**Hand-over after the visit: cell-culture customer, waste liquid at the bench**

The technicians draw spent medium off dishes and tubes all day and now share a house vacuum line that fails. They want a benchtop liquid aspirator: a mains unit with its own pump, a handpiece and a bottle that holds 2 litres. We expect to sell 2,000 a year.

**Space.** It stands under a shelf 520 mm above the bench, hoses included. The housing may be 220 mm wide and 460 mm deep; handpiece, its hose and the mains lead come on top. One person carries it empty, so 10 kg at most. Its grip must bear 100 N.

**Suction.** At least 10 L/min of air with the inlet open. The user sets the vacuum at the front, from 800 down to 200 mbar absolute. The unit holds that level and restarts by itself with the bottle evacuated, also when the mains is 10% low.

**Handpiece.** Opening the flow takes 15 N at most at the fingertip, and it can be left running hands-free. It takes standard 200 µl tips (cone 4.75 mm at the end, widening 0.07 mm per mm) and glass pipettes of 5.5 to 8 mm.

**Hygiene.** The waste may be infectious. Neither liquid nor germs may reach the pump or the room, even if the bottle is overfilled. Whatever the sample touches is rinsed with water, ethanol or bleach and steamed at 121 °C for 20 minutes. The housing is wiped, and liquid gets spilled on it.

**On the bench.** People work right beside it. It must not creep or shake a dish, and a 10 N push on the power switch must not move it.

**Mains.** 230 V, 50 Hz, IEC 60320 C14 inlet, safety to IEC 61010-1.

**Price.** They pay about €1,500, so the works cost has to stay below €450.

---

**1. What the bench asks of the pump**

At 200 mbar the pump works against about 0.8 bar. I size for 0.85 bar, to have something in hand. Three cases govern: the restart against that vacuum, the 326 N pull on the grip, and an overfilled bottle.

**2. Bottle in front, pump behind**

- Bottle on top of the pump: the motor's top is 243 mm above the bench, and bottle, filter and hose need another 422 mm. That makes 665 mm under a 520 mm shelf.
- Side by side: a 144 mm well and a 117 mm tower make 261 mm, and 220 mm is allowed.
- One behind the other: 194 mm wide and about 410 mm deep with the mains inlet. This is the layout. The controls go on a sloping console in front of the bottle.

**3. One diaphragm, 5 mm of stroke**

A diaphragm pump needs no oil and keeps vapour away from its bearing. The rubber is free between radii of 17 and 31 mm, so its effective area is π/3 × (31² + 31 × 17 + 17²) = 1,861 mm². Times 5 mm that is 9.3 cm³ a turn, or 12.1 L/min at 1,300 rpm.

The dead room is estimated at 1.5 cm³. The lowest pressure is then 1,013 × 1.5 / (1.5 + 9.3) = 141 mbar, and nearer 150 once the rubber bulges. A second pump in series, with its own motor, would go deeper, but that motor alone adds 3.0 kg to 8.3 kg. That breaks the mass limit and spends money on vacuum that nobody asked for.

**4. A motor that starts under load**

There is no vent valve, so every restart is against the held vacuum. The diaphragm pulls 0.085 MPa × 1,861 mm² = 158 N. On a throw of 2.5 mm that is 0.40 N m. The bought capacitor-run motor starts with 0.6 N m, and with 0.6 × 0.9² = 0.49 N m on low mains.

The eccentric sits inside the bearing. A 10 mm shaft set off by 2.5 mm reaches 7.5 mm from the eccentric's centre. A bearing with a 15 mm bore would leave no wall there; the 6003, with 17 mm, leaves 1 mm. The rod is steel, so that its light press fit survives warmth.

**5. A gas path that bears bleach vapour**

The head is turned PTFE; its cover and the clamping disc are moulded ETFE. The two flap valves are 1 mm FFKM. The diaphragm is FKM on polyester cloth, which suits ethanol and bleach but not ketones such as acetone.

The head stands directly on the crankcase, and the screws tighten on 20 mm metal spacers. Tightening therefore cannot change the diaphragm's squeeze. A shim, chosen at assembly, sets 0.5 mm between clamping disc and head.

**6. Nothing but air leaves the bottle**

The bottle is borosilicate glass, 136 mm across with a 5 mm wall. The hoop stress is 0.085 × 68 / 5 = 1.2 MPa. The flat floor, 9 mm thick, governs: simply supported, it bends at 1.2 × 0.085 × (63 / 9)² = 5.0 MPa, against the 7 MPa usually allowed for borosilicate glass. A clear coat is there to hold splinters; breaking an evacuated bottle has to show that it does. Liquid enters through a PTFE dip tube, away from the air port. The tube is 50 mm long and ends 190 mm above the bottle's base, 20 mm above the top mark. One of 175 mm would end 105 mm under that mark: air would bubble through the liquid, media that foam would wet the filter sooner, and with the vacuum gone and the lever open, waste could siphon back out of a tip that lies lower. Overfilling covers even the short tube's end, so a non-return valve, a bought silicone duckbill, hangs in the tube's top. Its flange is held between cap and tube, and it is steamed with the bottle. A bought 0.2 µm water-repelling filter stands above the cap and blocks when wetted.

**7. Pinch the hose, keep the valve dry**

A cock in the handpiece would have to be taken apart after every infectious sample. Instead the silicone hose runs unbroken to the tip adapter, and a sprung lever flattens it to 2.1 mm, less than its two walls of 1.25 mm.

The spring gives 19 N when shut and about 28.5 N when open. It acts 24 mm from the pivot, the finger 65 mm, so the finger feels 19 × 24 / 65 = 7 N, rising to 10.5 N. With equal arms it would be 28.5 N. A cam on the rear knob holds the lever open for hands-free flow. A soft adapter for pipettes changes places with the tip adapter under the nose cap.

**8. A housing that is spilled on and carried**

The tower is a 205 mm length of aluminium extrusion. Moulded with the base's 1.5° draft, it would narrow by 205 × tan 1.5° = 5.4 mm a side and need a large tool. The crankcase is also sawn from a profile. Both choices serve the €450.

Inside the tower's foot a kerb 5 mm high keeps spills out of the deck's opening; a drained lip runs outside. Base and front are flame-retardant ABS, the lid with its handle PC-ABS. Supply, motor and tower each have an earth stud.

**9. Calm beside a dish**

A counterweight opposes the crank, and four soft rubber mounts carry the pump. It runs at 1,300 / 60 = 22 Hz; its twisting on the mounts is estimated at 16 Hz. Stiffer mounts would bring the two together, so 40 Shore A is binding. Even so, they pass on about 1 / ((21.7 / 16)² - 1) = 1.2 times the twisting, so their places and stiffness have to be worked out again before release.

A 10 N push on the sloping console shoves with 10 × cos 30° = 8.7 N. The rubber feet hold about 8.3 × 9.81 × 0.5 = 41 N.

**Making, at 2,000 a year**

- Injection moulding: base, lid, front, cap, fittings, handpiece, light guide, head cover, clamping disc. It asks for draft, cored walls and slides for side openings.
- Extrusion, sawn and drilled: tower wall and crankcase; the crankcase's seats are milled.
- Laser: floor plate, touch panel, counterweight, backing plate.
- Turning and milling: eccentric, rod, head, support disc, disc screw.
- Rubber moulding: diaphragm, silencer, pipette adapter. Die cutting: valves and cap seal.
- Blown glass: the bottle, then annealed and coated. Extruded tube, cut to length: hoses and dip tube. Coiled wire: the lever spring. Etched and soldered: the three circuit boards.
- Bought: motor, capacitor, bearing, mounts, filter, non-return valve, switch, inlet, pressure sensor, hose connectors, fasteners.

**Assembly**

1. Fit feet, control board and capacitor to the floor plate.
2. Put the counterweight on the shaft, then rod, bearing and eccentric as one unit; screw on the crankcase.
3. Clamp the diaphragm between its discs, screw them into the rod over the shim, and add head, valves, cover, spacers and backing plate.
4. Set the pump on the plate.
5. Fit panel, switch, inlet and tower wall to the base; lower it, close its plugs and screw it down.
6. Lay the exhaust hose, slide in the front, connect the lid's hoses and screw it on.
7. Build the cap, with the non-return valve pushed in ahead of the dip tube, close the bottle, put the filter on, set the bottle in the well and add the arch hose.
8. Lay pin, lever, knob and spring in one shell, snap on the other, thread the hose, and fit adapter and nose cap.

**Check against the brief**

- Housing 220 × 460 mm: met, 194 × about 410 mm.
- Height 520 mm: met, 460 mm at the arch hose. To clear the console, the bottle's base rises from 38 to 140 mm, which is 102 mm. With the arch hose off, that takes the filter's top to 404 + 102 = 506 mm, so the bottle comes out under the shelf with its filter on. The filter must stay on, as taking it off opens infectious waste to the room.
- 10 kg: met, 8.3 kg.
- 100 N on the grip: missed until handle, lid screws and walls are worked out for 4 × 8.3 × 9.81 = 326 N, as IEC 61010-1 asks four times the weight of a carrying handle. That has to be done before release and may cost thicker walls; then the grip is to be tested at that pull.
- 2 litres: met at the top mark.
- 10 L/min: to be tested; 12.1 L/min is swept, and valve losses come off that.
- 800 to 200 mbar: to be tested. The sensor covers it, but the pump has little left below 150 mbar.
- Restart on low mains: to be tested. The motor gives 0.49 N m against 0.40, which leaves 0.09 N m for friction and the rubber's stiffness.
- Opening force 15 N: met at the lever's front, 7 to 10.5 N, and as near as 46 mm to the pivot, where it takes 28.5 × 24 / 46 = 15 N. Further back it takes more; the lever needs a finger rest, which the model lacks so far.
- Hands-free flow: met, by the cam.
- Tips and pipettes: cone met; grip on pipettes to be tested.
- No liquid or germs past the bottle: to be tested, with a flooded filter and for backflow from an overfilled bottle. Up to the top mark nothing can siphon back, as the dip tube ends 190 - 170 = 20 mm above it.
- Steam and cleaning: to be tested, the bottle's coat first.
- Spills on the housing: to be tested.
- Creep and shaking: to be tested, once the mounts no longer magnify the twisting.
- Push on the switch: met, at an assumed friction of 0.5.
- 230 V, 50 Hz and the C14 inlet: met. IEC 61010-1: to be tested.
- €450: not costed. Quotes for parts, tools and assembly have to be added up before release. The extrusions, the single pump and the stock motor serve it.

One more open point: a dip tube that ends above the top mark brings more splashing near the air port, whose mouth lies only 39 mm higher. Whether splashes wet the filter has to be tested with a bottle filled to the mark. If they do, the cap needs a splash guard at the air port, which isn't in the model yet.

The model's handle, lid screws and walls are not yet worked out for the 326 N.

design.py (build123d, millimetres) builds the pieces and their assembly, and ends with product, the parts list, where each made piece names the folder of its shop programs. Its other words: bodies: what moves as one, the first standing still; joins: how the copies of a body hold; joints: a tree, each at 0 in the pose drawn; after: joints that move first; holds_by: the pair that keeps a setting, or hand, or load; loose: taken away before the rest moves; stops: copies that meet at the end of a range; loops: pins that close a linkage; followers: pushed along until they touch; springs: their two ends; order: each copy with the way it comes from, and how far; show: about six seconds of the product at work; comes_out: pulls right out; along: threaded on before the wire is fixed; beside: lies by the product; bends: pressed aside as the other moves; limbs: a latch, tab or flap that bends as part of its piece; yearly: how many are made in a year; spec: the ratings, loads, sizes and flows of such a product; harnesses: wires and cables with their ends, holds and runs, cut to length; fills: oil, gas, sand, potting or vacuum in a vessel, not drawn; tolerances: datums, sizes and fits that matter, by piece. Part 1 of 3:

FILE: design.py
from functools import cache
from math import copysign, cos, radians, sin, tan

from build123d import *


# Base; the bottle's axis is x = y = 0
WALL = 3
DRAFT = 1.5
RIM_Z, PLINTH_Z, DECK_Z, CONSOLE_Z = 13, 59, 75, 140
FRONT_Y, SLOPE = -178, 30
HALF_WIDTH = 97
FLANK, BACK = (HALF_WIDTH, 149), (50, 229)  # the slanted rear corner
WELL_R, WELL_Z = 72, 38
FOOT_H, PLATE_T = 15, 2
FLOOR_Z = FOOT_H + PLATE_T
FEET = [(x, y) for y in (-107, 165) for x in (-60, 60)]
WELL_BOSSES = [(-58, 0), (58, 0), (0, -58), (0, 58)]
TIES = {"rear": (-70, 105, 0), "middle": (-28, 15, 0), "front": (-28, -72, 0), "across": (44, 28, 90), "out": (24, -36, 0), "up": (24, 46, 0)}  # x, y, angle
EARTHS, CAPACITOR = [(-80, 55), (-64, 55)], (73, 122)  # a stud each for the supply's and the motor's earth
CLINCH_HOLE = 5.4  # for M4 clinch nuts
INLET_CUT = (27.5, 32)  # IEC 60320 C14 with fuse drawer
INLET_PINS = {"L": (-7, 3), "N": (7, 3), "E": (0, 7)}  # seen from outside

# Console, measured up its slope from the rim
RECESS, RECESS_W, RECESS_V = 2.5, 80, 19
PANEL, PANEL_T, PANEL_V = (71, 85), 1, 98.5
BUTTON_V, BUTTON_D, BUTTON_HOLE = 37.5, 22, 22.25
BUTTON_TRAVEL, BUTTON_FORCE = 3, 5  # mm and N, against the spring and latch inside the bought switch
LAMP_V, LAMP_PITCH = 92, 7.3
LAMPS = [((k - 3.5) * LAMP_PITCH, 2.5 + 0.3 * k) for k in range(8)]
LAMP_SLOT = (59, 8)
KEY_X, KEY_V, KEY = 22.5, 81.5, 11
PANEL_BOARD, INSERT_HOLE = (66, 50), 3.5
PANEL_HOLES = [(x, y) for y in (-21, 21) for x in (-29, 29)]

# Tower and lid
TOWER_Y, TOWER_HALF, TOWER_WALL = 141, 53, 2.5
NOSE_Y, JOINT_Y, SEAM_Z = 52, 70, 280
TOWER_H = SEAM_Z - DECK_Z
FRONT_H = TOWER_H - 0.6
FACETS = [(39, 0), (35, 1.5), (27, 2), (25, 3), (13, 5.5)]  # along the side, outward
REAR_FACETS = [(39, 0), (37, 2), (13, 10)]
REAR_Y = TOWER_Y + TOWER_HALF + REAR_FACETS[-1][1]
KERB_H = 5  # keeps spills out of the deck's opening
POST, POST_R, POST_THREAD = 46, 4.2, 15
POSTS = [(x, TOWER_Y + y) for y in (-POST, POST) for x in (-POST, POST)]
LID_H, LEDGE_H, SHOULDER_H, SEAT_H = 37, 24, 29, 32
HANDLE_H, HANDLE_T, HANDLE_W = 67, 9.5, 14
SOCKET_Y, SOCKET_H = 189, 20
OUTLET_Z, PORT_HOLE, EARTH_X, EARTH_Z = 256, 12.5, 9, 110

# Bottle and cap; heights in the cap count from the glass lip
BOTTLE_R, BOTTLE_H, GLASS, GLASS_FLOOR = 68, 250, 5, 9
NECK_D, NECK_PITCH, NECK_STARTS, NECK_BORE = 80, 5, 3, 67  # wide neck, 80 mm thread
RING_THREAD = 16
LIP_Z = WELL_Z + BOTTLE_H
BOTTLE_OUT = [(0, 0), (BOTTLE_R, 0, 14), (BOTTLE_R - 0.1, 191, 24), (38.5, 207, 5), (38.5, 211), (41, 213), (41, 216), (NECK_D / 2, 217), (NECK_D / 2, BOTTLE_H, 1), (0, BOTTLE_H)]
BOTTLE_IN = [(0, GLASS_FLOOR), (BOTTLE_R - GLASS, GLASS_FLOOR, 10), (BOTTLE_R - GLASS, 188, 19), (NECK_BORE / 2, 204, 10), (NECK_BORE / 2, BOTTLE_H + 1), (0, BOTTLE_H + 1)]
TICKS = [170 - 16 * k for k in range(9)]  # 2000 ml down to 400 ml
TICK_START, TICK_ARC, TICK_R, TICK_DEPTH = -112, 26, 0.7, 0.4
SEAL_D, SEAL_BORE, SEAL_T = 76, 65.5, 2  # seal and flange pass the crests of the ring's thread
BEAD_R, SEAL_FITTED = 35.6, 1.75  # at 3 N m on the ring
FLANGE_Z, FLANGE_TOP, INSERT_TOP, INSERT_R = 2.2, 5, 8.5, 32
RING_TOP, RING_SKIRT, RING_R = 9, 32, 44.5
PORT_D, PORT_PITCH, PORT_L, PORT_CIRCLE = 12, 1.5, 14, 20  # M12x1.5
LIQUID, AIR, SPARE = PORTS = [(PORT_CIRCLE * cos(radians(a)), PORT_CIRCLE * sin(radians(a))) for a in (-60, 60, 180)]
GLAND_D, GLAND_H = 15.8, 1.15  # for O-ring 12x1.5
CAP_Z = LIP_Z + INSERT_TOP
DIP_D, DIP_SEAT, DIP_GRIP, DIP_L, DIP_TOP = 10, 9.85, 10, 50, -9
DUCKBILL_D, DUCKBILL_T, DUCKBILL_L = 9.4, 1.2, 12  # its flange is held between the port's shoulder and the dip tube
DIP_END = LIP_Z + DIP_TOP - DUCKBILL_T - DIP_L  # above the bottle's top mark
NOZZLE_H, STUB_L, STUB_Z, FILTER_Z = 39, 30, 324, 371
AIR_HOSE, SUCTION_HOSE, SENSOR_HOSE = (12, 2.5), (6, 1.25), (5, 1)  # diameter, and a wall that bears vacuum

# Pump; heights in the head count outward from the diaphragm's seat
PUMP_Y, MOUNT_H = TOWER_Y + 6, 15
CASE, CASE_WALL, CASE_H, CASE_CORNER, CASE_THREAD = 80, 6, 76, 12, 14
PILOT_D, PILOT_H = 70, 2.5  # centres the motor
HEAD_R, HEAD_SUNK = 36.5, 1.5  # centres the head
CASE_Z = FLOOR_Z + MOUNT_H
PUMP_Z, MOTOR_Z = CASE_Z + CASE_H / 2, CASE_Z + CASE_H
MOTOR_HOLES = [(47 * cos(radians(a)), 47 * sin(radians(a))) for a in (45, 135, 225, 315)]  # 80 mm frame, PCD 94
MOTOR_L, SHAFT_D, SHAFT_FLAT, SHAFT_SHOULDER, THROW = 135, 10, 4, 14, 2.5
BEARING_BORE, BEARING_D, BEARING_W = 17, 35, 10  # 6003
BEARING_SEAT, ROD_BORE = BEARING_BORE + 0.012, BEARING_D - 0.012  # m5, M6
HUB_D, HUB_H, WEIGHT_R, WEIGHT_T = 22, 10, 23, 8
ROD_L, ROD_EYE, ROD_W, ROD_T, ROD_THREAD = 31, 22, 14, 12, 9.5
ROD_LEAD, ROD_SHOULDER = 0.5, 32
ROD_FOOT = -BEARING_W / 2 - ROD_LEAD
SHIM = 0.5  # chosen at assembly for 0.5 between clamping disc and head
DISC_R, DISC_H, DISC_EDGE, DISC_FLATS = 17, CASE / 2 - HEAD_SUNK - ROD_L - SHIM, 1.5, 13
CHAMBER_R, DIAPHRAGM_R, RUBBER, SQUEEZED, PLY = 31, 34.3, 1.2, 1, 0.3
BORE_EDGE, GROOVE_R, GROOVE_W, GROOVE_H = 2, 33.25, 2.5, 1.5
STUD_L, STUD_SHOULDER, STUD_KEY, STUD_HOLES = 16, 5, 2.5, [(7.5, 0), (0, 7.5), (-7.5, 0), (0, -7.5)]
DISH = [(DIAPHRAGM_R + 0.4, 0), (DIAPHRAGM_R + 0.4, SQUEEZED), (CHAMBER_R, SQUEEZED), (23.5, 3.7), (18.6, 4.2), (17.5, 5.3), (12, 7.2)]
SPACER_D, SPACER_L = 8, 20
COVER, COVER_TOP = 75, HEAD_SUNK + SPACER_L
HEAD_TOP, DUCT_Z = COVER_TOP - 3.5, COVER_TOP + 2.5
DUCT_W, DUCT_START, BACKING_T = 9.4, -5.5, 5
HEAD_SCREWS = [(x, y) for y in (-31.5, 31.5) for x in (-26.5, 26.5)]
VALVE_X, VALVE_D, VALVE_T, VALVE_BEAD = 12, 21, 1, 0.25
VALVE_SEAT, EAR_W, EAR_Y = VALVE_D + 0.5, 4, 11.5
FLAP_D, SEAT_D, POCKET_D, POCKET_H = 8, 4, 14, 1.5
INTAKE_X, PEG_Y, PEG_HOLE = 7.5, -25, 3.5
RISERS = [(VALVE_X, 0), (-VALVE_X, 4.8)]  # the outlet's lies over the flap's root, where the flap can't cover it
BARB_L = 16
HEAD_Y = PUMP_Y - CASE / 2 + HEAD_SUNK
DUCT_Y = HEAD_Y - DUCT_Z
HOSE_Z = PUMP_Z + COVER / 2 + 3
TEE_Z, TEE_OFFSET = 262, 43  # from the elbow under the inlet socket

# Control board
BOARD, BOARD_T, BOARD_AT = (60, 76), 1.6, Vector(45, -108, FOOT_H + 10)
BOARD_HOLES = [(x, y) for y in (-33, 33) for x in (-25, 25)]

# Sensor board under the lid, above the tee in the suction line and with its port down
SENSOR_BOARD, SENSOR_Z, SENSOR_HOSE_L = (36, 32), SEAM_Z + 24.5, 29
SENSOR_HOLES = [(-13, 0), (13, 0)]

# Handpiece: x from the nose cap's face to the knob, the lever on top
SHELL = 2
CAP_L, COLLAR_X, SPIGOT_X, LIP_X, TAIL_X, GRIP_L = 29, 9, 12, 25, 166, 185
GRIP_ROWS = [(CAP_L, 9.5, 9.5, 9.5), (36, 9.7, 9.6, 9.6), (45, 9.9, 9.8, 9.8), (60, 10.2, 10.2, 10.2), (75, 10.8, 10.6, 10.6), (90, 11.8, 11, 11.2), (104, 14, 11.5, 12.2), (117, 16.6, 12.1, 13.6),
             (129, 17.8, 12.9, 14.6), (139, 17.8, 14.1, 15), (146, 17.4, 16, 15), (151, 16.7, 19.5, 14.8), (156, 15.6, 16.8, 14.2), (160, 14.2, 14.9, 13.3),
             (163, 12.8, 13.2, 12.3), (165, 11.6, 11.8, 11.5), (TAIL_X, 11, 11, 11)]  # x, above, below, half width
PEGS = [(50, 6.4), (50, -6.4), (82, 6.8), (104, -6.8), (160.5, 9.6), (160.5, -9.6)]
SNAPS, CATCH_Y = [(120, -6.2), (154, 9.3), (154, -9.3)], 3
GUIDE, RIB = 3.9, 1.2  # half the width of the hose's channel
PIVOT, PINCH_X, CAM_X = (108, 8), 132, 144
CAM_FLAT, STEM_R, JOURNAL_X = 11.2, 5, 149
DETENT_X, DETENT_FLAT = 154, 6.5
LEVER_W, LEVER_SWING = 9, 10
SPRING_Z, SPRING_D, SPRING_WIRE, SPRING_COILS, SPRING_FITTED, SPRING_FREE = 2.3, 11, 1, 3.75, 12, 20  # 19 N on the pinch
TIP_L, TIP_D = 44, 4.75  # tip cone 200
PIPETTE_L, PIPETTE_AT = 32, (-108, 60)
NOSE_D, NOSE_PITCH, NOSE_STARTS, NOSE_THREAD, LIP_R = 13, 1, 2, 21, 7.6
NOSE_TURN = 360 * (NOSE_THREAD - SPIGOT_X) / (NOSE_PITCH * NOSE_STARTS) + 40  # until the cap is off
COLLAR_D = 11.6  # passes the crests of the nose cap's thread
GRIP_AT, GRIP_HEADING, GRIP_PITCH = (148.5, -269, 7.45), 59.5, 4.56

BELOW = (Align.CENTER, Align.CENTER, Align.MAX)
ABOVE = (Align.CENTER, Align.CENTER, Align.MIN)
CONSOLE = Plane((0, FRONT_Y, RIM_Z), (1, 0, 0), (0, -cos(radians(SLOPE)), sin(radians(SLOPE))))
FASCIA = CONSOLE.offset(-RECESS)
INLET = Plane(Plane((20, BACK[1], RIM_Z), (-1, 0, 0), (0, 1, 0)).location * Rot(-DRAFT, 0, 0) * Pos(0, 23, 0))
HEAD = Plane((0, HEAD_Y, PUMP_Z), (1, 0, 0), (0, -1, 0))
OUTLET_FACET = Edge.make_line(*[(-t, TOWER_Y + TOWER_HALF + h, OUTLET_Z) for t, h in REAR_FACETS[1:]])
OUTLET = Plane(OUTLET_FACET @ 0.5, OUTLET_FACET % 0, Vector(0, 0, 1).cross(OUTLET_FACET % 0))  # points away from the mains inlet
ELBOW = Plane((0, SOCKET_Y, TEE_Z), (0, 0, 1), (VALVE_X, DUCT_Y - SOCKET_Y, 0))
TEE = ELBOW.offset(TEE_OFFSET)
SENSOR = Plane((TEE.origin.X, TEE.origin.Y, SENSOR_Z), (1, 0, 0), (0, 0, -1))
GRIP = Plane(Pos(GRIP_AT) * Rot(0, 0, GRIP_HEADING) * Rot(0, -GRIP_PITCH, 0))
ALONG_X = Rot(0, 90, 0)


def on(plane, x, y, z):
    return tuple(plane.from_local_coords((x, y, z)))


# Hoses: the corners of the centre line, and the bend radius at each
ARCH_WAY = [(*AIR, 387), (*AIR, 454), (0, SOCKET_Y, 453), (0, SOCKET_Y, 355)], [53, 88]
INNER_WAY = [(VALVE_X, DUCT_Y, HOSE_Z), (VALVE_X, DUCT_Y, TEE_Z), on(TEE, 0, 0, 7)], [42]
EXHAUST_WAY = [(-VALVE_X, DUCT_Y, HOSE_Z), (-VALVE_X, DUCT_Y, OUTLET_Z), on(OUTLET, 0, 0, -40), on(OUTLET, 0, 0, -14)], [42, 60]
SUCTION_WAY = [on(GRIP, SPIGOT_X + 0.5, 0, 0), on(GRIP, 340, 0, 0), (310, 190, 3), (120, 320, 3), (-20, 310, 3), (-120, 208, 3), (-120, 208, 352), (*LIQUID, 352), (*LIQUID, CAP_Z + 23)], [120, 120, 120, 70, 60, 80, 22]


def rounded(*corners):
    """A face through corners (x, y) or (x, y, radius)."""
    face = Face(Wire.make_polygon([c[:2] for c in corners]))
    for x, y, radius in (c for c in corners if len(c) > 2):
        face = face.fillet_2d(radius, [face.vertices().sort_by_distance((x, y, 0))[0]])
    return face if face.normal_at().Z > 0 else -face


def both_sides(*right):
    return rounded(*right, *[(-c[0], *c[1:]) for c in reversed(right)])


def turned(*profile):
    """A solid of revolution through corners (r, z)."""
    return Solid.revolve(Plane.XZ * rounded(*profile), 360, Axis.Z)


def cone(r0, z0, r1, z1):
    return turned((0, z0), (r0, z0), (r1, z1), (0, z1))


def barbs(start, end, root=3.55, crest=4, count=3):
    """Profile of a hose tail from its foot to its tip; as given, for hose of 7 mm bore."""
    step = (end - start) / (count + 0.5)
    teeth = [(r, end - k * step) for k in range(count, 0, -1) for r in (root, crest)]
    return [(root, start), *teeth, (root, end)]


def bead(r, foot, tip):
    """Profile of a sealing bead, from inside outward."""
    return [(r - 0.6, foot), (r - 0.25, tip), (r + 0.25, tip), (r + 0.6, foot)]


def lean(height):
    return height * tan(radians(DRAFT))


# ---------------------------------------------------------------- Housing

def tower_plan(inset, front=NOSE_Y):
    half = TOWER_HALF - inset
    side = [(half + h, TOWER_Y - t) for t, h in FACETS] + [(half + h, TOWER_Y + t) for t, h in reversed(FACETS)]
    rear = [(t, TOWER_Y + half + h) for t, h in REAR_FACETS]
    return both_sides((half, front), *side, (half, TOWER_Y + half, 7 - inset), *rear)


def plinth_plan(inset, front):
    return both_sides((HALF_WIDTH - inset, front, 7), (FLANK[0] - inset, FLANK[1] - 0.28 * inset, 25 - inset), (BACK[0] - 0.57 * inset, BACK[1] - inset, 25 - inset))


def console_plan(inset, z):
    rise = z - RIM_Z
    front, side = FRONT_Y + rise * tan(radians(SLOPE)) + inset / cos(radians(SLOPE)), 94 - 0.07 * rise - inset
    return Pos(0, 0, z) * both_sides((side - 15 + 0.025 * rise, front, 30 - inset), (side, -75 + 0.3 * rise, 200), (side, 30 - 0.1 * rise - inset, 8 - inset))


@cache
def base_body(inset):
    """The base as a solid, smaller all round by inset."""
    with BuildPart() as body:
        loft([console_plan(inset, RIM_Z), console_plan(inset, CONSOLE_Z + 2)], ruled=True)
        with BuildSketch(Plane.YZ):  # the console's top sweeps down round the bottle
            with BuildLine():
                top = ThreePointArc((-125, CONSOLE_Z - inset), (-36, 120 - inset), (40, 88 - inset))
                Polyline(top @ 0, (-125, 160), (40, 160), top @ 1)
            make_face()
        extrude(amount=HALF_WIDTH, both=True, mode=Mode.SUBTRACT)
        if not inset:
            fillet(body.faces().sort_by(Axis.Z)[-1].edges(), 4)
        shoulder = [Pos(0, 0, PLINTH_Z + up - inset / 2) * plinth_plan(inset + back + lean(PLINTH_Z - 2 - RIM_Z), inset + back - 81) for back, up in ((0, -2), (0.6, -0.4), (2, 0.9))]
        deck = Pos(0, 0, DECK_Z - inset) * both_sides((63 - inset / 3, -54, 7), (63 - inset / 3, 188 - inset / 2, 14), (44 - inset / 2, 209 - inset / 3, 14))
        loft([Pos(0, 0, RIM_Z) * plinth_plan(inset, inset - 103), *shoulder, deck], ruled=True)
        add(turned((0, WELL_Z - inset), (WELL_R - 1.5 + inset, WELL_Z - inset, 4 + inset), (WELL_R + 1.5 + inset, CONSOLE_Z + 10), (0, CONSOLE_Z + 10)), mode=Mode.SUBTRACT)
        with BuildSketch(FASCIA.offset(-inset)):
            with Locations((0, RECESS_V + 80)):
                RectangleRounded(RECESS_W + inset, 160 + inset, 3)
        extrude(amount=RECESS + inset + 1, taper=-30, mode=Mode.SUBTRACT)
        with Locations(FASCIA.location * Pos(0, BUTTON_V, -inset)):  # the recess dips round the button
            add(cone(20.5 + inset / 2, 0, 22.5 + inset, RECESS + inset + 1), mode=Mode.SUBTRACT)
    return body.part


def base_openings():
    """What the slides form: the slot for the lamps, and the cut-out for the mains inlet."""
    with BuildPart() as lamps:
        with BuildSketch(FASCIA.offset(-WALL - 0.5)):
            with Locations((0, LAMP_V + 1.5)):
                RectangleRounded(LAMP_SLOT[0], LAMP_SLOT[1] + 1, 1)
        extrude(amount=80, dir=(0, -1, 0))
    with BuildPart() as inlet:
        with BuildSketch(INLET.offset(-WALL - 0.5)):
            RectangleRounded(*INLET_CUT, 1.5)
        extrude(amount=30, dir=(0, 1, 0))
    return lamps.part, inlet.part


def fascia_holes():
    """Place and diameter of the holes for the button and for the panel board's inserts."""
    return [((0, BUTTON_V), BUTTON_HOLE)] + [((x, LAMP_V + y), INSERT_HOLE) for x, y in PANEL_HOLES]


def kerb_plan(inset, z):
    """The room in the tower, inside its wall, screw channels and front."""
    post = POST_R + inset - TOWER_WALL
    with BuildSketch(Plane.XY.offset(z)) as plan:
        add(tower_plan(inset))
        Circle(WELL_R + inset, mode=Mode.SUBTRACT)
        for side in (-1, 1):
            with Locations((side * (POST + 10), TOWER_Y + POST + 10)):
                RectangleRounded(20 + 2 * post, 20 + 2 * post, post, mode=Mode.SUBTRACT)
            with Locations((side * (POST + 10), TOWER_Y - POST)):
                SlotCenterToCenter(20, 2 * post, mode=Mode.SUBTRACT)
                Rectangle(12 + 2 * post, 50, align=(Align.CENTER, Align.MAX), mode=Mode.SUBTRACT)
    return plan.sketch.face()


def make_base():
    with BuildPart() as base:
        add(base_body(0))
        add(base_body(WALL), mode=Mode.SUBTRACT)
        with BuildSketch(Plane.XY.offset(DECK_Z - 2)):  # lip round the tower's foot
            add(tower_plan(-2.6, NOSE_Y + 3))
            add(tower_plan(-0.6), mode=Mode.SUBTRACT)
        extrude(amount=4.5)
        with Locations((OUTLET.origin.X, OUTLET.origin.Y, DECK_Z)):
            Box(10, 20, 3, align=ABOVE, mode=Mode.SUBTRACT)  # drains the lip
        loft([kerb_plan(3.1, DECK_Z - 1), kerb_plan(3.2, DECK_Z + KERB_H)], ruled=True)
        loft([kerb_plan(4.8, DECK_Z - WALL - 0.5), kerb_plan(4.6, DECK_Z + KERB_H)], ruled=True, mode=Mode.SUBTRACT)  # opening for the pump
        with Locations(*[(x, y, DECK_Z) for x, y in POSTS]):
            Cylinder(2.25, WALL, align=BELOW, mode=Mode.SUBTRACT)
        with Locations(*WELL_BOSSES):
            add(turned((1.45, FLOOR_Z), (3.5, FLOOR_Z), (3.9, WELL_Z - 2), (0, WELL_Z - 2), (0, WELL_Z - WALL), (1.25, WELL_Z - WALL)))
        with BuildSketch(FASCIA):
            for place, d in fascia_holes():
                with Locations(place):
                    Circle(d / 2)
        extrude(amount=-WALL - 1, mode=Mode.SUBTRACT)
        add(base_openings(), mode=Mode.SUBTRACT)
    return base.part


def floor_holes():
    """Place and diameter of each round hole in the floor plate."""
    return ([(p, 4.5) for p in POSTS] + [((x, PUMP_Y + y), 4.5) for x, y in MOTOR_HOLES] + [(p, 3.9) for p in WELL_BOSSES]
            + [((BOARD_AT.X + x, BOARD_AT.Y + y), 4.2) for x, y in BOARD_HOLES] + [(p, CLINCH_HOLE) for p in FEET] + [(p, 4) for p in (CAPACITOR, *EARTHS)])


def make_floor_plate():
    with BuildPart() as plate:
        with BuildSketch():
            add(both_sides((75, FRONT_Y + 7, 27), (86, -94, 4), (92.5, -90, 4), (92.5, FLANK[1] - 2, 20), (BACK[0] - 3, BACK[1] - 4.5, 20)))
            for place, d in floor_holes():
                with Locations(place):
                    Circle(d / 2, mode=Mode.SUBTRACT)
            with Locations((0, PUMP_Y)), GridLocations(8, 0, 7, 1):  # the cooling air leaves here
                SlotOverall(100, 3, rotation=90, mode=Mode.SUBTRACT)
            with Locations(*[Location((x, y, 0), angle) for x, y, angle in TIES.values()]), GridLocations(8, 0, 2, 1):  # bridges for cable ties
                SlotOverall(8, 3, rotation=90, mode=Mode.SUBTRACT)
        extrude(amount=PLATE_T)
    return plate.part


def tower_section():
    with BuildSketch() as section:
        add(tower_plan(0, JOINT_Y))
        add(tower_plan(TOWER_WALL), mode=Mode.SUBTRACT)
        for x, y in POSTS:  # open screw channels
            with Locations(Location((x, y, 0), (0, 0, 0 if x > 0 else 180))):
                Circle(POST_R)
                with Locations((3, 0)):
                    Rectangle(5, 4)
                if y > TOWER_Y:
                    with Locations((1.2, 2.8 if x > 0 else -2.8)):
                        Rectangle(5.4, 5.4)
                Circle(1.65, mode=Mode.SUBTRACT)
                add(rounded((0, 0), (-5, 2.6), (-5, -2.6)), mode=Mode.SUBTRACT)
        with Locations(*[(s * (TOWER_HALF + h + 0.4), TOWER_Y + e * t) for t, h in FACETS[1:3] for s in (-1, 1) for e in (-1, 1)]):
            Circle(1, mode=Mode.SUBTRACT)  # grooves
    return section.face()


def make_tower_wall():
    with BuildPart() as wall:
        extrude(tower_section(), TOWER_H, (0, 0, 1))
        with Locations(*[(x, y, z) for x, y in POSTS for z in (0, TOWER_H)]):
            Cylinder(2, 2 * POST_THREAD, mode=Mode.SUBTRACT)  # M4
        with Locations(Pos(0, 0, -DECK_Z) * OUTLET.location):
            Cylinder(PORT_HOLE / 2, 10, mode=Mode.SUBTRACT)
        with Locations((EARTH_X, REAR_Y, EARTH_Z - DECK_Z)):
            Cylinder(2, 10, rotation=(90, 0, 0), mode=Mode.SUBTRACT)  # for the earth stud
    return wall.part


def make_tower_front():
    with BuildPart() as front:
        with BuildSketch():
            add(both_sides((TOWER_HALF - 0.4, NOSE_Y, 2), (TOWER_HALF, JOINT_Y), (TOWER_HALF - 2.7, JOINT_Y), (TOWER_HALF - 2.9, WELL_R + WALL)))
            Circle(WELL_R, mode=Mode.SUBTRACT)
        extrude(amount=TOWER_H)
        with BuildSketch():
            add(both_sides((TOWER_HALF - 4.5, NOSE_Y), (TOWER_HALF - 4.1, WELL_R + 5)))
            Circle(WELL_R + WALL - 0.2, mode=Mode.SUBTRACT)
        extrude(amount=TOWER_H, mode=Mode.SUBTRACT)
        with BuildSketch(Plane.YZ):  # draft on the ends
            add(rounded((NOSE_Y, 0.25), (WELL_R + WALL, 0), (WELL_R + WALL, FRONT_H), (NOSE_Y, FRONT_H - 0.25)))
        extrude(amount=TOWER_HALF + 1, both=True, mode=Mode.INTERSECT)
        with BuildPart(mode=Mode.SUBTRACT):  # shallow field behind the bottle
            with BuildSketch(Plane.XZ):
                with Locations((0, TOWER_H / 2)):
                    RectangleRounded(78, TOWER_H - 18, 4)
            extrude(amount=-WELL_R - 1)
            Cylinder(WELL_R + 0.6, TOWER_H, align=ABOVE, mode=Mode.INTERSECT)
        with BuildPart():  # hooks behind the deck's kerb and the lid's wall
            for z, way, reach in ((KERB_H + 0.5, 1, 5), (FRONT_H, -1, 3.3)):
                add(turned(*[(WELL_R + r, z + way * h) for r, h in ((2, 0), (reach, 0), (reach + 0.1, -4), (reach + 2, -4), (reach + 2, 2.9), (2, 3))]))
            with BuildSketch(Plane.XY.offset(-5)):
                with Locations((-30, WELL_R), (30, WELL_R)):
                    Trapezoid(14, 20, 88)
            extrude(amount=TOWER_H + 10, mode=Mode.INTERSECT)
    return front.part


@cache
def lid_body(inset):
    """The lid without its handle as a solid, smaller all round by inset."""
    side = [(70, TOWER_Y - 58), (70, TOWER_Y + 58), (42, TOWER_Y + 20, 8), (42, TOWER_Y - 20, 8)]
    hollows = [(both_sides((43, 40), (43, 80, 6), (22, 102, 8)), LEDGE_H), (rounded(*side), SHOULDER_H), (rounded(*[(-c[0], *c[1:]) for c in side]), SHOULDER_H),
               (both_sides((18, SOCKET_Y - 15, 8), (58, REAR_Y + 15)), SEAT_H)]
    with BuildPart() as body:
        top = inset + lean(LID_H)
        loft([tower_plan(inset, NOSE_Y + inset), Pos(0, 0, LID_H + 1) * tower_plan(top, NOSE_Y + top)], ruled=True)
        with Locations((0, TOWER_Y + 9, LID_H - 600)):
            Sphere(600 - inset, rotation=(0, 90, 0), mode=Mode.INTERSECT)  # crown
        add(cone(WELL_R + inset, 0, WELL_R + inset + lean(HANDLE_H), HANDLE_H), mode=Mode.SUBTRACT)
        for hollow, height in hollows:
            with BuildSketch(Plane.XY.offset(height - inset)):
                add(hollow)
                if inset:
                    offset(amount=0.8 * inset)
            extrude(amount=18, taper=-10, mode=Mode.SUBTRACT)
    return body.part


@cache
def lid_openings():
    """What the slides form: at the right, at the left, in front and behind."""
    with BuildPart() as side:
        with BuildSketch(Plane.YZ.offset(TOWER_HALF - 4.5)):
            with Locations(*[(TOWER_Y + s * t, 15) for t in (6, 14, 24.5, 32.5) for s in (-1, 1)]):
                RectangleRounded(5.6, 21, 1)
        extrude(amount=40, taper=-1)
        with BuildSketch(Plane.YZ.offset(TOWER_HALF - 8)):  # pocket in the handle's leg
            with Locations((NOSE_Y + 4, SHOULDER_H)):
                RectangleRounded(12.3, 32, 1, align=Align.MIN)
        extrude(amount=44, taper=-1)
        add(cone(WELL_R + WALL, 0, WELL_R + WALL + lean(HANDLE_H), HANDLE_H), mode=Mode.SUBTRACT)
    with BuildPart() as front:
        with BuildSketch(Plane.XZ.offset(-WELL_R - 6)):
            with Locations((0, 12)), GridLocations(6.5, 0, 10, 1):
                RectangleRounded(3.2, 15, 0.8)
        extrude(amount=60, taper=-1)
        with BuildSketch(Plane.XZ.offset(-WELL_R - HANDLE_W - 4)):  # room for the hand
            add(both_sides((42, LEDGE_H - 0.1), (42, HANDLE_H - HANDLE_T, 4)))
        extrude(amount=72, taper=-1)
        Cylinder(WELL_R + HANDLE_W + 2, 2 * HANDLE_H, mode=Mode.INTERSECT)
    with BuildPart() as rear:  # cores the handle
        with BuildSketch(Plane.XZ.offset(-NOSE_Y)):
            with Locations((0, HANDLE_H - HANDLE_T / 2)), GridLocations(21.8, 0, 4, 1):
                RectangleRounded(19, 3, 1)
        extrude(amount=-40, taper=-0.7)
        Cylinder(WELL_R + 4.5, 2 * HANDLE_H, mode=Mode.SUBTRACT)
        with BuildSketch(Plane.XZ.offset(-70.5)):
            with Locations((0, 48.5)), GridLocations(2 * POST, 0, 2, 1):
                RectangleRounded(2.6, 24, 1)
        extrude(amount=-11, taper=-0.7)
    return side.part, side.part.mirror(Plane.YZ), front.part, rear.part


def make_lid():
    with BuildPart() as lid:
        with BuildSketch(Plane((0, NOSE_Y + 0.5, 0), (1, 0, 0), (0, -1, lean(1)))):  # handle
            add(both_sides((TOWER_HALF - 0.6, LEDGE_H - 2), (TOWER_HALF - lean(HANDLE_H), HANDLE_H, 12)))
        extrude(amount=-40)
        add(turned((WELL_R, 0), (WELL_R + HANDLE_W + 2, 0), (WELL_R + HANDLE_W, HANDLE_H, 2.5), (WELL_R + lean(HANDLE_H), HANDLE_H, 3.5)), mode=Mode.INTERSECT)
        add(lid_body(0))
        add(lid_body(WALL), mode=Mode.SUBTRACT)
        with BuildPart():
            with Locations(*POSTS):
                add(cone(6, 0, 6.7, LID_H))
            add(lid_body(WALL / 3), mode=Mode.INTERSECT)
        with Locations(*POSTS):  # screw wells
            add(turned((0, 0), (2.25, 0), (2.25, WALL), (4, WALL), (4.6, LID_H), (0, LID_H)), mode=Mode.SUBTRACT)
        with Locations(*[on(SENSOR, x, y, SEAM_Z) for x, y in SENSOR_HOLES]):  # bosses for the sensor board
            add(turned((1.2, 0), (3, 0), (3.15, 10.5), (0, 10.5), (0, 9.2), (1.1, 9.2)))
        with Locations((0, SOCKET_Y)):
            Hole(PORT_HOLE / 2)
        add(lid_openings(), mode=Mode.SUBTRACT)
    return lid.part


def key_lines():
    """Centre lines of the two key frames and of their minus and plus signs."""
    y = KEY_V - PANEL_V
    frames = [Pos(x, y) * both_sides((KEY / 2, -KEY / 2, 2), (KEY / 2, KEY / 2, 2)).outer_wire() for x in (-KEY_X, KEY_X)]
    return frames, [Edge.make_line((x - dx, y - dy), (x + dx, y + dy)) for x, dx, dy in ((-KEY_X, 2, 0), (KEY_X, 2, 0), (KEY_X, 0, 2))]


def make_touch_panel():
    frames, signs = key_lines()
    with BuildPart() as panel:
        with BuildSketch():
            RectangleRounded(*PANEL, 3)
            for x, d in LAMPS:
                with Locations((x, LAMP_V - PANEL_V)):
                    Circle(d / 2 + 0.2, mode=Mode.SUBTRACT)
        extrude(amount=PANEL_T)
        with BuildSketch(Plane.XY.offset(PANEL_T)):
            for frame in frames:
                add(Face(frame.offset_2d(0.1), [frame.offset_2d(-0.1)]))
            trace(signs, 0.2)
        extrude(amount=-0.3, mode=Mode.SUBTRACT)
    return panel.part


def make_light_guide():
    with BuildPart() as guide:
        with BuildSketch():
            RectangleRounded(LAMP_SLOT[0] - 0.4, LAMP_SLOT[1] - 0.4, 1)
        extrude(amount=-1.5)
        for x, d in LAMPS:
            with Locations((x, 0)):
                Cylinder(d / 2, PANEL_T, align=ABOVE)
    return guide.part


def bare_board(size, holes, d):
    with BuildPart() as board:
        Box(*size, BOARD_T, align=ABOVE)
        with Locations(*holes):
            Hole(d / 2)
    return board.part


def make_panel_board():
    return bare_board(PANEL_BOARD, PANEL_HOLES, 2.7)


def make_control_board():
    return bare_board(BOARD, BOARD_HOLES, 3.2)


def make_sensor_board():
    return bare_board(SENSOR_BOARD, SENSOR_HOLES, 3.2)


# ---------------------------------------------------------------- Bottle, fittings and hoses

def make_bottle():  # dipped in a clear coat that holds splinters and liquid
    with BuildPart() as bottle:
        add(turned(*BOTTLE_OUT))
        add(turned(*BOTTLE_IN), mode=Mode.SUBTRACT)
        with BuildSketch(Plane.XZ):  # a tick every 200 ml
            with Locations(*[(BOTTLE_R + TICK_R - TICK_DEPTH, z) for z in TICKS]):
                Circle(TICK_R)
        revolve(axis=Axis.Z, revolution_arc=TICK_ARC, mode=Mode.SUBTRACT)
    return bottle.part


def make_screw_ring():
    with BuildPart() as ring:
        add(turned((NECK_D / 2 + 1, -RING_SKIRT), (RING_R, -RING_SKIRT), (RING_R - 0.8, RING_TOP, 2), (INSERT_R + 0.5, RING_TOP), (INSERT_R + 0.4, FLANGE_TOP), (NECK_D / 2 - 0.1, FLANGE_TOP), (NECK_D / 2, 0), (NECK_D / 2, -RING_THREAD)))
        with PolarLocations(RING_R + 1.1, 36):  # flutes
            add(cone(2.5, 9 - RING_SKIRT, 3.2, RING_TOP), mode=Mode.SUBTRACT)
    return ring.part


def port_bore(top):
    """Profile of a threaded port with its O-ring seat, from the mouth down."""
    return [(GLAND_D / 2, top), (GLAND_D / 2, top - GLAND_H), (PORT_D / 2, top - GLAND_H), (PORT_D / 2, top - PORT_L - 1.5)]


def make_cap_insert():
    floor, mouth = INSERT_TOP - PORT_L - 1.5, DIP_TOP - DIP_GRIP - 2
    with BuildPart() as insert:
        add(turned((0, INSERT_TOP), (INSERT_R - 0.1, INSERT_TOP, 0.8), (INSERT_R, FLANGE_TOP), (SEAL_D / 2 - 0.035, FLANGE_TOP), (SEAL_D / 2, FLANGE_Z),
                   *bead(BEAD_R, FLANGE_Z, SEAL_FITTED)[::-1], (NECK_BORE / 2 - 0.5, FLANGE_Z), (NECK_BORE / 2 - 1, -4), (30.5, -4), (30, FLANGE_TOP), (0, FLANGE_TOP)))
        with Locations(*PORTS):
            add(cone(7.2, mouth, 8.6, INSERT_TOP - 1))
            add(turned((0, INSERT_TOP), *port_bore(INSERT_TOP), (4, floor), (4, DIP_TOP), (DIP_SEAT / 2 - 0.05, DIP_TOP), (DIP_SEAT / 2 + 0.05, DIP_TOP - DIP_GRIP), (DIP_D / 2 + 0.3, mouth), (0, mouth)), mode=Mode.SUBTRACT)
            with PolarLocations(DIP_D / 2 + 0.4, 6):  # ribs that bite into the dip tube
                add(cone(0.5, DIP_TOP - DIP_GRIP + 1, 0.56, DIP_TOP + 0.5))
    return insert.part


def tube(d, bore, length):
    with BuildPart() as part:
        Cylinder(d / 2, length, align=ABOVE)
        Hole(bore / 2)
    return part.part


def make_cap_seal():
    return tube(SEAL_D, SEAL_BORE, SEAL_T)


def make_dip_tube():
    return tube(DIP_D, DIP_D - 2, DIP_L)


def duckbill(r, gap):
    """Round at the top, closing in from two sides to lips at that distance from the axis."""
    with BuildPart() as bill:
        Cylinder(r, DUCKBILL_L, align=BELOW)
        with BuildSketch(Plane.YZ):
            add(both_sides((gap, -DUCKBILL_L), (r + 1, -2), (r + 1, 1)))
        extrude(amount=r + 1, both=True, mode=Mode.INTERSECT)
    return bill.part


def make_non_return_valve():  # drawn open, as the flow holds it; at rest its lips are shut
    with BuildPart() as valve:
        Cylinder(DUCKBILL_D / 2, DUCKBILL_T, align=BELOW)
        add(duckbill(3.7, 1.9))
        add(duckbill(2.9, 1.3), mode=Mode.SUBTRACT)
    return valve.part


def make_hose_nozzle():
    with BuildPart() as nozzle:
        add(turned((3.2, -PORT_L), (PORT_D / 2, -PORT_L), (PORT_D / 2, 0), (9.8, 0), (9.8, 1.5), (5.6, 1.7), *barbs(11, 23, 5, 5.6), *barbs(23, NOZZLE_H, count=4), (2.6, NOZZLE_H)))
        with BuildSketch(Plane.XZ):  # finger wings
            with Locations((-6.5, 5.5), (6.5, 5.5)):
                RectangleRounded(4, 9, 0.8)
        extrude(amount=1.3, both=True)
    return nozzle.part


def make_liquid_nozzle():
    with BuildPart() as nozzle:
        with BuildSketch():
            RegularPolygon(17 / 2, 6, major_radius=False)
        extrude(amount=9)
        add(turned((0, 0), (9.4, 0), (9.4, 7.8), (0, 9)), mode=Mode.INTERSECT)
        add(turned((0, -PORT_L), (PORT_D / 2, -PORT_L), (PORT_D / 2, 8), (3.6, 8), (3, 14), (2.9, 20), (2.3, 23), (1.9, 27.5), (2.25, 27.5), (1.75, 31), (0, 31)))
        add(turned((0, -PORT_L), (3.7, -PORT_L), (3.5, 6), (1.3, 7), (1.05, 31), (0, 31)), mode=Mode.SUBTRACT)
    return nozzle.part


def make_port_plug():
    with BuildPart() as plug:
        add(turned((4.1, -PORT_L), (PORT_D / 2, -PORT_L), (PORT_D / 2, 0), (9, 0), (8.8, 8.5, 0.8), (0, 8.5), (0, 6), (3.9, 6)))
        with PolarLocations(9.2, 18):
            add(cone(0.9, 1.5, 1.1, 8.5), mode=Mode.SUBTRACT)
    return plug.part


def make_inlet_socket():
    with BuildPart() as socket:
        add(turned(*port_bore(SOCKET_H), (5.8, 3), (2.4, 1), (2.7, -12 - BARB_L), *barbs(-12, -12 - BARB_L)[::-1], (PORT_D / 2, -12), (PORT_D / 2, 0),
                   (11.5, 0), (11.4, 9, 0.6), (9.7, 9.2), (9.5, SOCKET_H)))
        with PolarLocations(9.9, 20):
            add(cone(0.6, 11, 0.8, SOCKET_H), mode=Mode.SUBTRACT)
    return socket.part


def make_outlet_nozzle():  # DN 8
    with BuildPart() as nozzle:
        add(turned((2.5, -12 - BARB_L), *barbs(-12, -12 - BARB_L)[::-1], (PORT_D / 2, -12), (PORT_D / 2, 0), *barbs(2.5, 2.5 + BARB_L, 4.1, 4.5), (3, 2.5 + BARB_L)))
        with BuildSketch():
            RegularPolygon(17 / 2, 6, major_radius=False)
            Circle(9.4, mode=Mode.INTERSECT)
            Circle(3.6, mode=Mode.SUBTRACT)
        extrude(amount=2.5)
    return nozzle.part


def make_silencer():
    with BuildPart() as silencer:
        add(turned((4, 0), (6.2, 0), (6, 22, 2), (1.75, 22), (1.75, 20), (4, 20, 1)))
    return silencer.part


def hose(size, way):
    (d, wall), (corners, radii) = size, way
    with BuildPart() as part:
        with BuildLine() as path:
            FilletPolyline(*corners, radius=radii)
        with BuildSketch(Plane(corners[0], z_dir=Vector(corners[1]) - Vector(corners[0]))):
            Circle(d / 2)
            Circle(d / 2 - wall, mode=Mode.SUBTRACT)
        sweep(path=path.wire())
    return part.part


def make_stub_hose():
    return tube(AIR_HOSE[0], AIR_HOSE[0] - 2 * AIR_HOSE[1], STUB_L)


def make_arch_hose():
    return hose(AIR_HOSE, ARCH_WAY)


def make_inner_hose():
    return hose(AIR_HOSE, INNER_WAY)


def make_exhaust_hose():
    return hose(AIR_HOSE, EXHAUST_WAY)


def make_sensor_hose():
    return tube(SENSOR_HOSE[0], SENSOR_HOSE[0] - 2 * SENSOR_HOSE[1], SENSOR_HOSE_L)


def make_suction_hose():
    return hose(SUCTION_HOSE, SUCTION_WAY)


# ---------------------------------------------------------------- Pump

def crankcase_section():
    with BuildSketch() as section:
        add(both_sides((CASE / 2, -CASE / 2, 2), (CASE / 2, CASE / 2, CASE_CORNER)))
        RectangleRounded(CASE - 2 * CASE_WALL, CASE - 2 * CASE_WALL, 16, mode=Mode.SUBTRACT)
    return section.face()


def make_crankcase():
    with BuildPart() as case:
        extrude(crankcase_section(), CASE_H / 2, both=True)
        with Locations(*[(x, y, CASE_H / 2) for x, y in MOTOR_HOLES]):
            Cylinder(2.5, CASE_THREAD, align=BELOW, mode=Mode.SUBTRACT)  # M5 for the motor
        with Locations(*[(x, y, -CASE_H / 2) for x, y in MOTOR_HOLES]):
            Cylinder(2, CASE_THREAD, align=ABOVE, mode=Mode.SUBTRACT)  # M4 for the mounts
        with Locations((0, 0, CASE_H / 2)):
            Cylinder(PILOT_D / 2, PILOT_H, align=BELOW, mode=Mode.SUBTRACT)
        with BuildSketch(Plane.XZ):
            with Locations(*HEAD_SCREWS):
                Circle(2)  # M4
        extrude(amount=CASE / 2, mode=Mode.SUBTRACT)
        bore, inner, outer = CHAMBER_R - BORE_EDGE, GROOVE_R - GROOVE_W / 2, GROOVE_R + GROOVE_W / 2
        with Locations(Plane.XZ.offset(CASE / 2 - HEAD_SUNK)):  # bore with a round edge, groove for the diaphragm's bead, seat of the head
            add(turned((0, -20), (bore, -20), (bore, 0, BORE_EDGE), (inner, 0), (inner, -GROOVE_H), (outer, -GROOVE_H), (outer, 0), (HEAD_R, 0), (HEAD_R, HEAD_SUNK), (0, HEAD_SUNK)), mode=Mode.SUBTRACT)
    return case.part


def make_eccentric():
    seat, end = BEARING_SEAT / 2, -BEARING_W / 2
    with BuildPart() as eccentric:
        add(turned((0, end), (seat - 0.5, end), (seat, end + 0.5), (seat, -end), (HUB_D / 2, -end), (HUB_D / 2, HUB_H - end), (0, HUB_H - end)))
        with Locations((0, -THROW)):
            Hole(SHAFT_D / 2 + 0.01)
        with BuildSketch(Plane.XZ):
            with Locations((0, HUB_H / 2 - end)):
                Circle(2.5)  # M5 set screw on the shaft's flat
        extrude(amount=-HUB_D, mode=Mode.SUBTRACT)
    return eccentric.part


def counterweight_outline():
    with BuildSketch() as outline:
        Circle(WEIGHT_R)
        Rectangle(2 * WEIGHT_R, WEIGHT_R, align=(Align.CENTER, Align.MAX), mode=Mode.INTERSECT)
        RectangleRounded(22, 24, 6)
        fillet(outline.vertices().filter_by_position(Axis.Y, -0.1, 0.1), 3)
    return outline.face()


def make_counterweight():
    with BuildPart() as weight:
        extrude(counterweight_outline(), WEIGHT_T)
        Hole(SHAFT_D / 2 + 0.01)
        with BuildSketch(Plane.XZ):
            with Locations((0, WEIGHT_T / 2)):
                Circle(2.5)  # M5 set screw on the shaft's flat
        extrude(amount=-HUB_D, mode=Mode.SUBTRACT)
    return weight.part


def rod_outline(length=ROD_L):
    with BuildSketch() as outline:
        Circle(ROD_EYE)
        Rectangle(ROD_W, length, align=(Align.CENTER, Align.MAX))
        fillet(outline.vertices().group_by(Axis.Y)[1], 6)
        Circle(ROD_SHOULDER / 2, mode=Mode.SUBTRACT)
    return outline.face()


def make_connecting_rod():
    """Steel, so that the bearing's fit holds when warm; it hangs on the outer ring by its shoulder."""
    seat = ROD_BORE / 2
    with BuildPart() as rod:
        extrude(Pos(0, 0, ROD_FOOT) * rod_outline(), ROD_T)
        add(turned((0, ROD_FOOT), (seat + ROD_LEAD, ROD_FOOT), (seat, -BEARING_W / 2), (seat, BEARING_W / 2), (0, BEARING_W / 2)), mode=Mode.SUBTRACT)
        with BuildSketch(Plane.XZ.offset(ROD_L)):
            Circle(2.5)  # M5
        extrude(amount=-ROD_THREAD, mode=Mode.SUBTRACT)
    return rod.part


SUPPORT_HUB, SUPPORT_T = 8, 3.5


def make_support_disc():
    with BuildPart() as disc:
        add(turned((0, -DISC_H), (SUPPORT_HUB, -DISC_H), (SUPPORT_HUB, -SUPPORT_T), (DISC_R, -SUPPORT_T), (DISC_R, 0, DISC_EDGE), (0, 0)))
        with Locations((0, 0, -SUPPORT_T)), GridLocations(DISC_FLATS + 4, 0, 2, 1):
            Box(4, 2 * SUPPORT_HUB, DISC_H, align=BELOW, mode=Mode.SUBTRACT)  # for a spanner, through the crankcase's open end
        Hole(2.5)  # M5
    return disc.part


def diaphragm_line(height, rim):
    """Profile at that height above the underside, from the hole outward; a shallow roll takes up the stroke."""
    return [(STUD_SHOULDER + 0.1, height - THROW), (DISC_R, height - THROW, 4), (26, height + 0.6, 10), (CHAMBER_R - 0.4, height, 4), (rim, height)]


def make_diaphragm_fabric():
    """Polyester cloth, proofed with FKM on both sides; it carries the pressure, and its rim lies in the bead."""
    with BuildPart() as fabric:
        add(turned(*diaphragm_line(0, GROOVE_R), *diaphragm_line(PLY, GROOVE_R)[::-1]))
    return fabric.part


def make_diaphragm():
    rim = [(GROOVE_R, 0), (GROOVE_R - 0.9, 0), (GROOVE_R - 0.7, -GROOVE_H - 0.2, 0.6), (GROOVE_R + 0.7, -GROOVE_H - 0.2, 0.6), (GROOVE_R + 0.9, 0), (DIAPHRAGM_R, 0)]
    with BuildPart() as diaphragm:
        add(turned(*diaphragm_line(PLY, GROOVE_R), *rim, *diaphragm_line(RUBBER, DIAPHRAGM_R)[::-1]))
    return diaphragm.part


STUD_HEAD = [(STUD_SHOULDER, -RUBBER), (STUD_SHOULDER, 0), (10.5, 0), (10.5, 0.8), (12, 0.8), (12, 1.8)]
STUD_RELIEF = (1.95, 1.5)  # radius, width


def make_disc_screw():
    """The clamping disc's core; its shoulder is drawn tight on the support disc."""
    neck, width = STUD_RELIEF
    with BuildPart() as screw:
        add(turned((0, 5.75 - STUD_L), (STUD_KEY / 2, 5 - STUD_L), (STUD_KEY / 2, -STUD_L), (2, -STUD_L), (2.5, 0.5 - STUD_L), (2.5, -RUBBER - width), (neck, -RUBBER - width), (neck, -RUBBER), *STUD_HEAD, (0, STUD_HEAD[-1][1])))
        with BuildSketch(Plane.XY.offset(-STUD_L)):
            RegularPolygon(STUD_KEY / 2 + 0.02, 6, major_radius=False)
        extrude(amount=STUD_KEY, mode=Mode.SUBTRACT)
        with Locations(*STUD_HOLES):
            Hole(1.5)
    return screw.part


def make_clamping_disc():
    with BuildPart() as disc:
        add(turned((0, 0), *bead(13, 0, SQUEEZED - RUBBER), (15, 0, 4), (DISC_R, 0.3), (DISC_R, 1.1), (11.5, 3), (0, 3)))
        add(make_disc_screw(), mode=Mode.SUBTRACT)
    return disc.part


def make_pump_head():
    """Its lip stands on the crankcase, which sets the diaphragm's squeeze and the top clearance."""
    with BuildPart() as head:
        add(turned(*DISH, (0, DISH[-1][1]), (0, HEAD_TOP), (HEAD_R - 0.1, HEAD_TOP), (HEAD_R - 0.1, 0)))
        with BuildSketch(Plane.XY.offset(HEAD_TOP)):  # a keyed seat for each valve
            with Locations((-VALVE_X, 0), (VALVE_X, 0)):
                Circle(VALVE_SEAT / 2)
                with Locations((0, EAR_Y / 2)):
                    SlotCenterToCenter(EAR_Y, EAR_W, rotation=90)
        extrude(amount=-VALVE_T, mode=Mode.SUBTRACT)
        with Locations((VALVE_X, 0, HEAD_TOP)):
            Cylinder(POCKET_D / 2, VALVE_T + POCKET_H, align=BELOW, mode=Mode.SUBTRACT)  # the inlet flap lifts into it
        with Locations((INTAKE_X, 0), (-VALVE_X, 0)):
            Hole(SEAT_D / 2)
        with Locations((0, PEG_Y, HEAD_TOP)):
            Cylinder(SEAT_D / 2, PEG_HOLE, align=BELOW, mode=Mode.SUBTRACT)
    return head.part


def duct_bore(x):
    return Pos(x, 0, DUCT_Z) * Rot(-90, 0, 0) * cone(2.25, -3, 2.8, COVER / 2 + BARB_L)

def make_head_cover():
    with BuildPart() as cover:
        with BuildSketch(Plane.XY.offset(COVER_TOP)):
            RectangleRounded(COVER, COVER, 10)
        extrude(amount=HEAD_TOP - COVER_TOP, taper=1)
        with Locations(*HEAD_SCREWS):
            add(cone(SPACER_D / 2 + 0.2, HEAD_TOP, SPACER_D / 2 + 0.15, COVER_TOP), mode=Mode.SUBTRACT)
        for x in (-VALVE_X, VALVE_X):
            with BuildSketch(Plane.XZ.offset(-DUCT_START)):
                with Locations((x, DUCT_Z)):
                    add(both_sides((DUCT_W / 2, COVER_TOP - DUCT_Z), (DUCT_W / 2 - 0.2, 4.6, 4)))
            extrude(amount=DUCT_START - COVER / 2)
            with Locations(Location((x, 0, DUCT_Z), (-90, 0, 0))):
                add(turned((0, COVER / 2), *barbs(COVER / 2, COVER / 2 + BARB_L), (0, COVER / 2 + BARB_L)))
                add(cone(4.1, COVER / 2 - 1, 4.1, COVER / 2))
            add(duct_bore(x), mode=Mode.SUBTRACT)
        with Locations(*[(x, y, HEAD_TOP) for x, y in RISERS]):
            Cone(SEAT_D / 2, SEAT_D / 2 - 0.1, DUCT_Z - HEAD_TOP, align=ABOVE, mode=Mode.SUBTRACT)
        with Locations((-VALVE_X, 0, HEAD_TOP)):
            Cylinder(POCKET_D / 2, POCKET_H, align=ABOVE, mode=Mode.SUBTRACT)  # the outlet flap lifts into it
        with Locations((-VALVE_X, 0, HEAD_TOP), (VALVE_X, 0, HEAD_TOP)):  # narrow beads seal the valves' rims without bowing the head
            add(turned(*bead((VALVE_D + POCKET_D) / 4, 0, -VALVE_BEAD)))
        with Locations((VALVE_X, 0, HEAD_TOP)):  # raised seat, which preloads the inlet flap
            add(turned(*bead((FLAP_D + SEAT_D) / 4, 0, -0.15)))
        with Locations((0, PEG_Y, HEAD_TOP)):
            Cylinder(SEAT_D / 2 - 0.1, 2.5, align=BELOW)
    return cover.part


def make_backing_plate():
    """Keeps the head cover flat on the valves."""
    with BuildPart() as plate:
        with BuildSketch():
            RectangleRounded(COVER, COVER, 10)
            with Locations(*HEAD_SCREWS):
                Circle(2.25, mode=Mode.SUBTRACT)
            with Locations((-VALVE_X, DUCT_START - 1), (VALVE_X, DUCT_START - 1)):
                RectangleRounded(DUCT_W + 1.2, COVER, 1, align=(Align.CENTER, Align.MIN), mode=Mode.SUBTRACT)
        extrude(amount=BACKING_T)
    return plate.part


def make_flap_valve():
    with BuildPart() as valve:
        with BuildSketch():
            Circle(VALVE_D / 2)
            Circle(POCKET_D / 2, mode=Mode.SUBTRACT)
            Circle(FLAP_D / 2)
            Rectangle(4, POCKET_D / 2 + 1, align=(Align.CENTER, Align.MIN))
            with Locations((0, EAR_Y - 1)):
                SlotCenterToCenter(2, EAR_W - 0.5, rotation=90)
        extrude(amount=VALVE_T)
    return valve.part


# ---------------------------------------------------------------- Handpiece

@cache
def grip_body(inset):
    sections = []
    for x, above, below, half in GRIP_ROWS:
        w = half - inset
        arcs = [Edge.make_bezier((x, s * w, 0), (x, s * w, 2 * h), (x, -s * w, 2 * h), (x, -s * w, 0), weights=[3, 1, 1, 3]) for s, h in ((1, above - inset), (-1, inset - below))]
        sections.append(Wire(arcs))  # two half ellipses
    with BuildPart() as body:
        add(Solid.make_loft(sections))
        if inset:
            with Locations(((CAP_L + TAIL_X) / 2, 0)):
                Box(TAIL_X - CAP_L - 2 * inset, 50, 50, mode=Mode.INTERSECT)
    return body.part


def lever_window():
    with BuildPart() as window:
        with Locations((99, 0, 6.6)):
            Box(22, LEVER_W + 0.5, 15, align=ABOVE)
    return window.part


def hose_guide():
    """Ribs above, below and beside the hose, which lead a new one from the knob to the nose; the lower one carries the anvil."""
    start, anvil, back = CAP_L + 1, -SUCTION_HOSE[0] / 2, GUIDE + RIB
    with BuildPart() as guide:
        with BuildSketch(Plane.XZ):
            add(rounded((start, -RIB / 2), (PINCH_X - 8, -RIB / 2), (PINCH_X - 8, RIB / 2), (start, RIB / 2)))
        extrude(amount=16, both=True, taper=-0.6)
        with Locations(ALONG_X):
            add(turned((0, 0), (GUIDE, 0), (GUIDE, PINCH_X - 20), (2 * GUIDE, PINCH_X - 7), (0, PINCH_X - 7)), mode=Mode.SUBTRACT)
        with BuildSketch(Plane.XZ):
            add(rounded((start, GUIDE), (95, GUIDE), (100, back), (99.7, back + RIB), (95, back), (start, back)))
            add(rounded((start, -GUIDE), (PINCH_X - 2, -GUIDE), (PINCH_X - 1, anvil), (PINCH_X + 1, anvil), (PINCH_X + 8, -back), (PINCH_X + 8, -back - RIB), (PINCH_X + 1, -back),
                        (PINCH_X + 1, -18), (PINCH_X - 1, -18), (PINCH_X - 1, -back), (start, -back)))
        extrude(amount=16, both=True, taper=-0.6)
    return guide.part


def snap_prism(width, inner, outer, start, end, taper):
    """At each snap, a prism along y; inner and outer count away from the hose."""
    with BuildPart() as prism:
        with BuildSketch(Plane.XZ.offset(-start)):
            with Locations(*[(x, z + copysign((inner + outer) / 2, z)) for x, z in SNAPS]):
                Rectangle(width, outer - inner)
        extrude(amount=start - end, taper=taper)
    return prism.part


def barb_windows():  # the steel behind each barb comes through the wall
    return snap_prism(3.2, 0, 1.2, CATCH_Y, 20, -0.6)
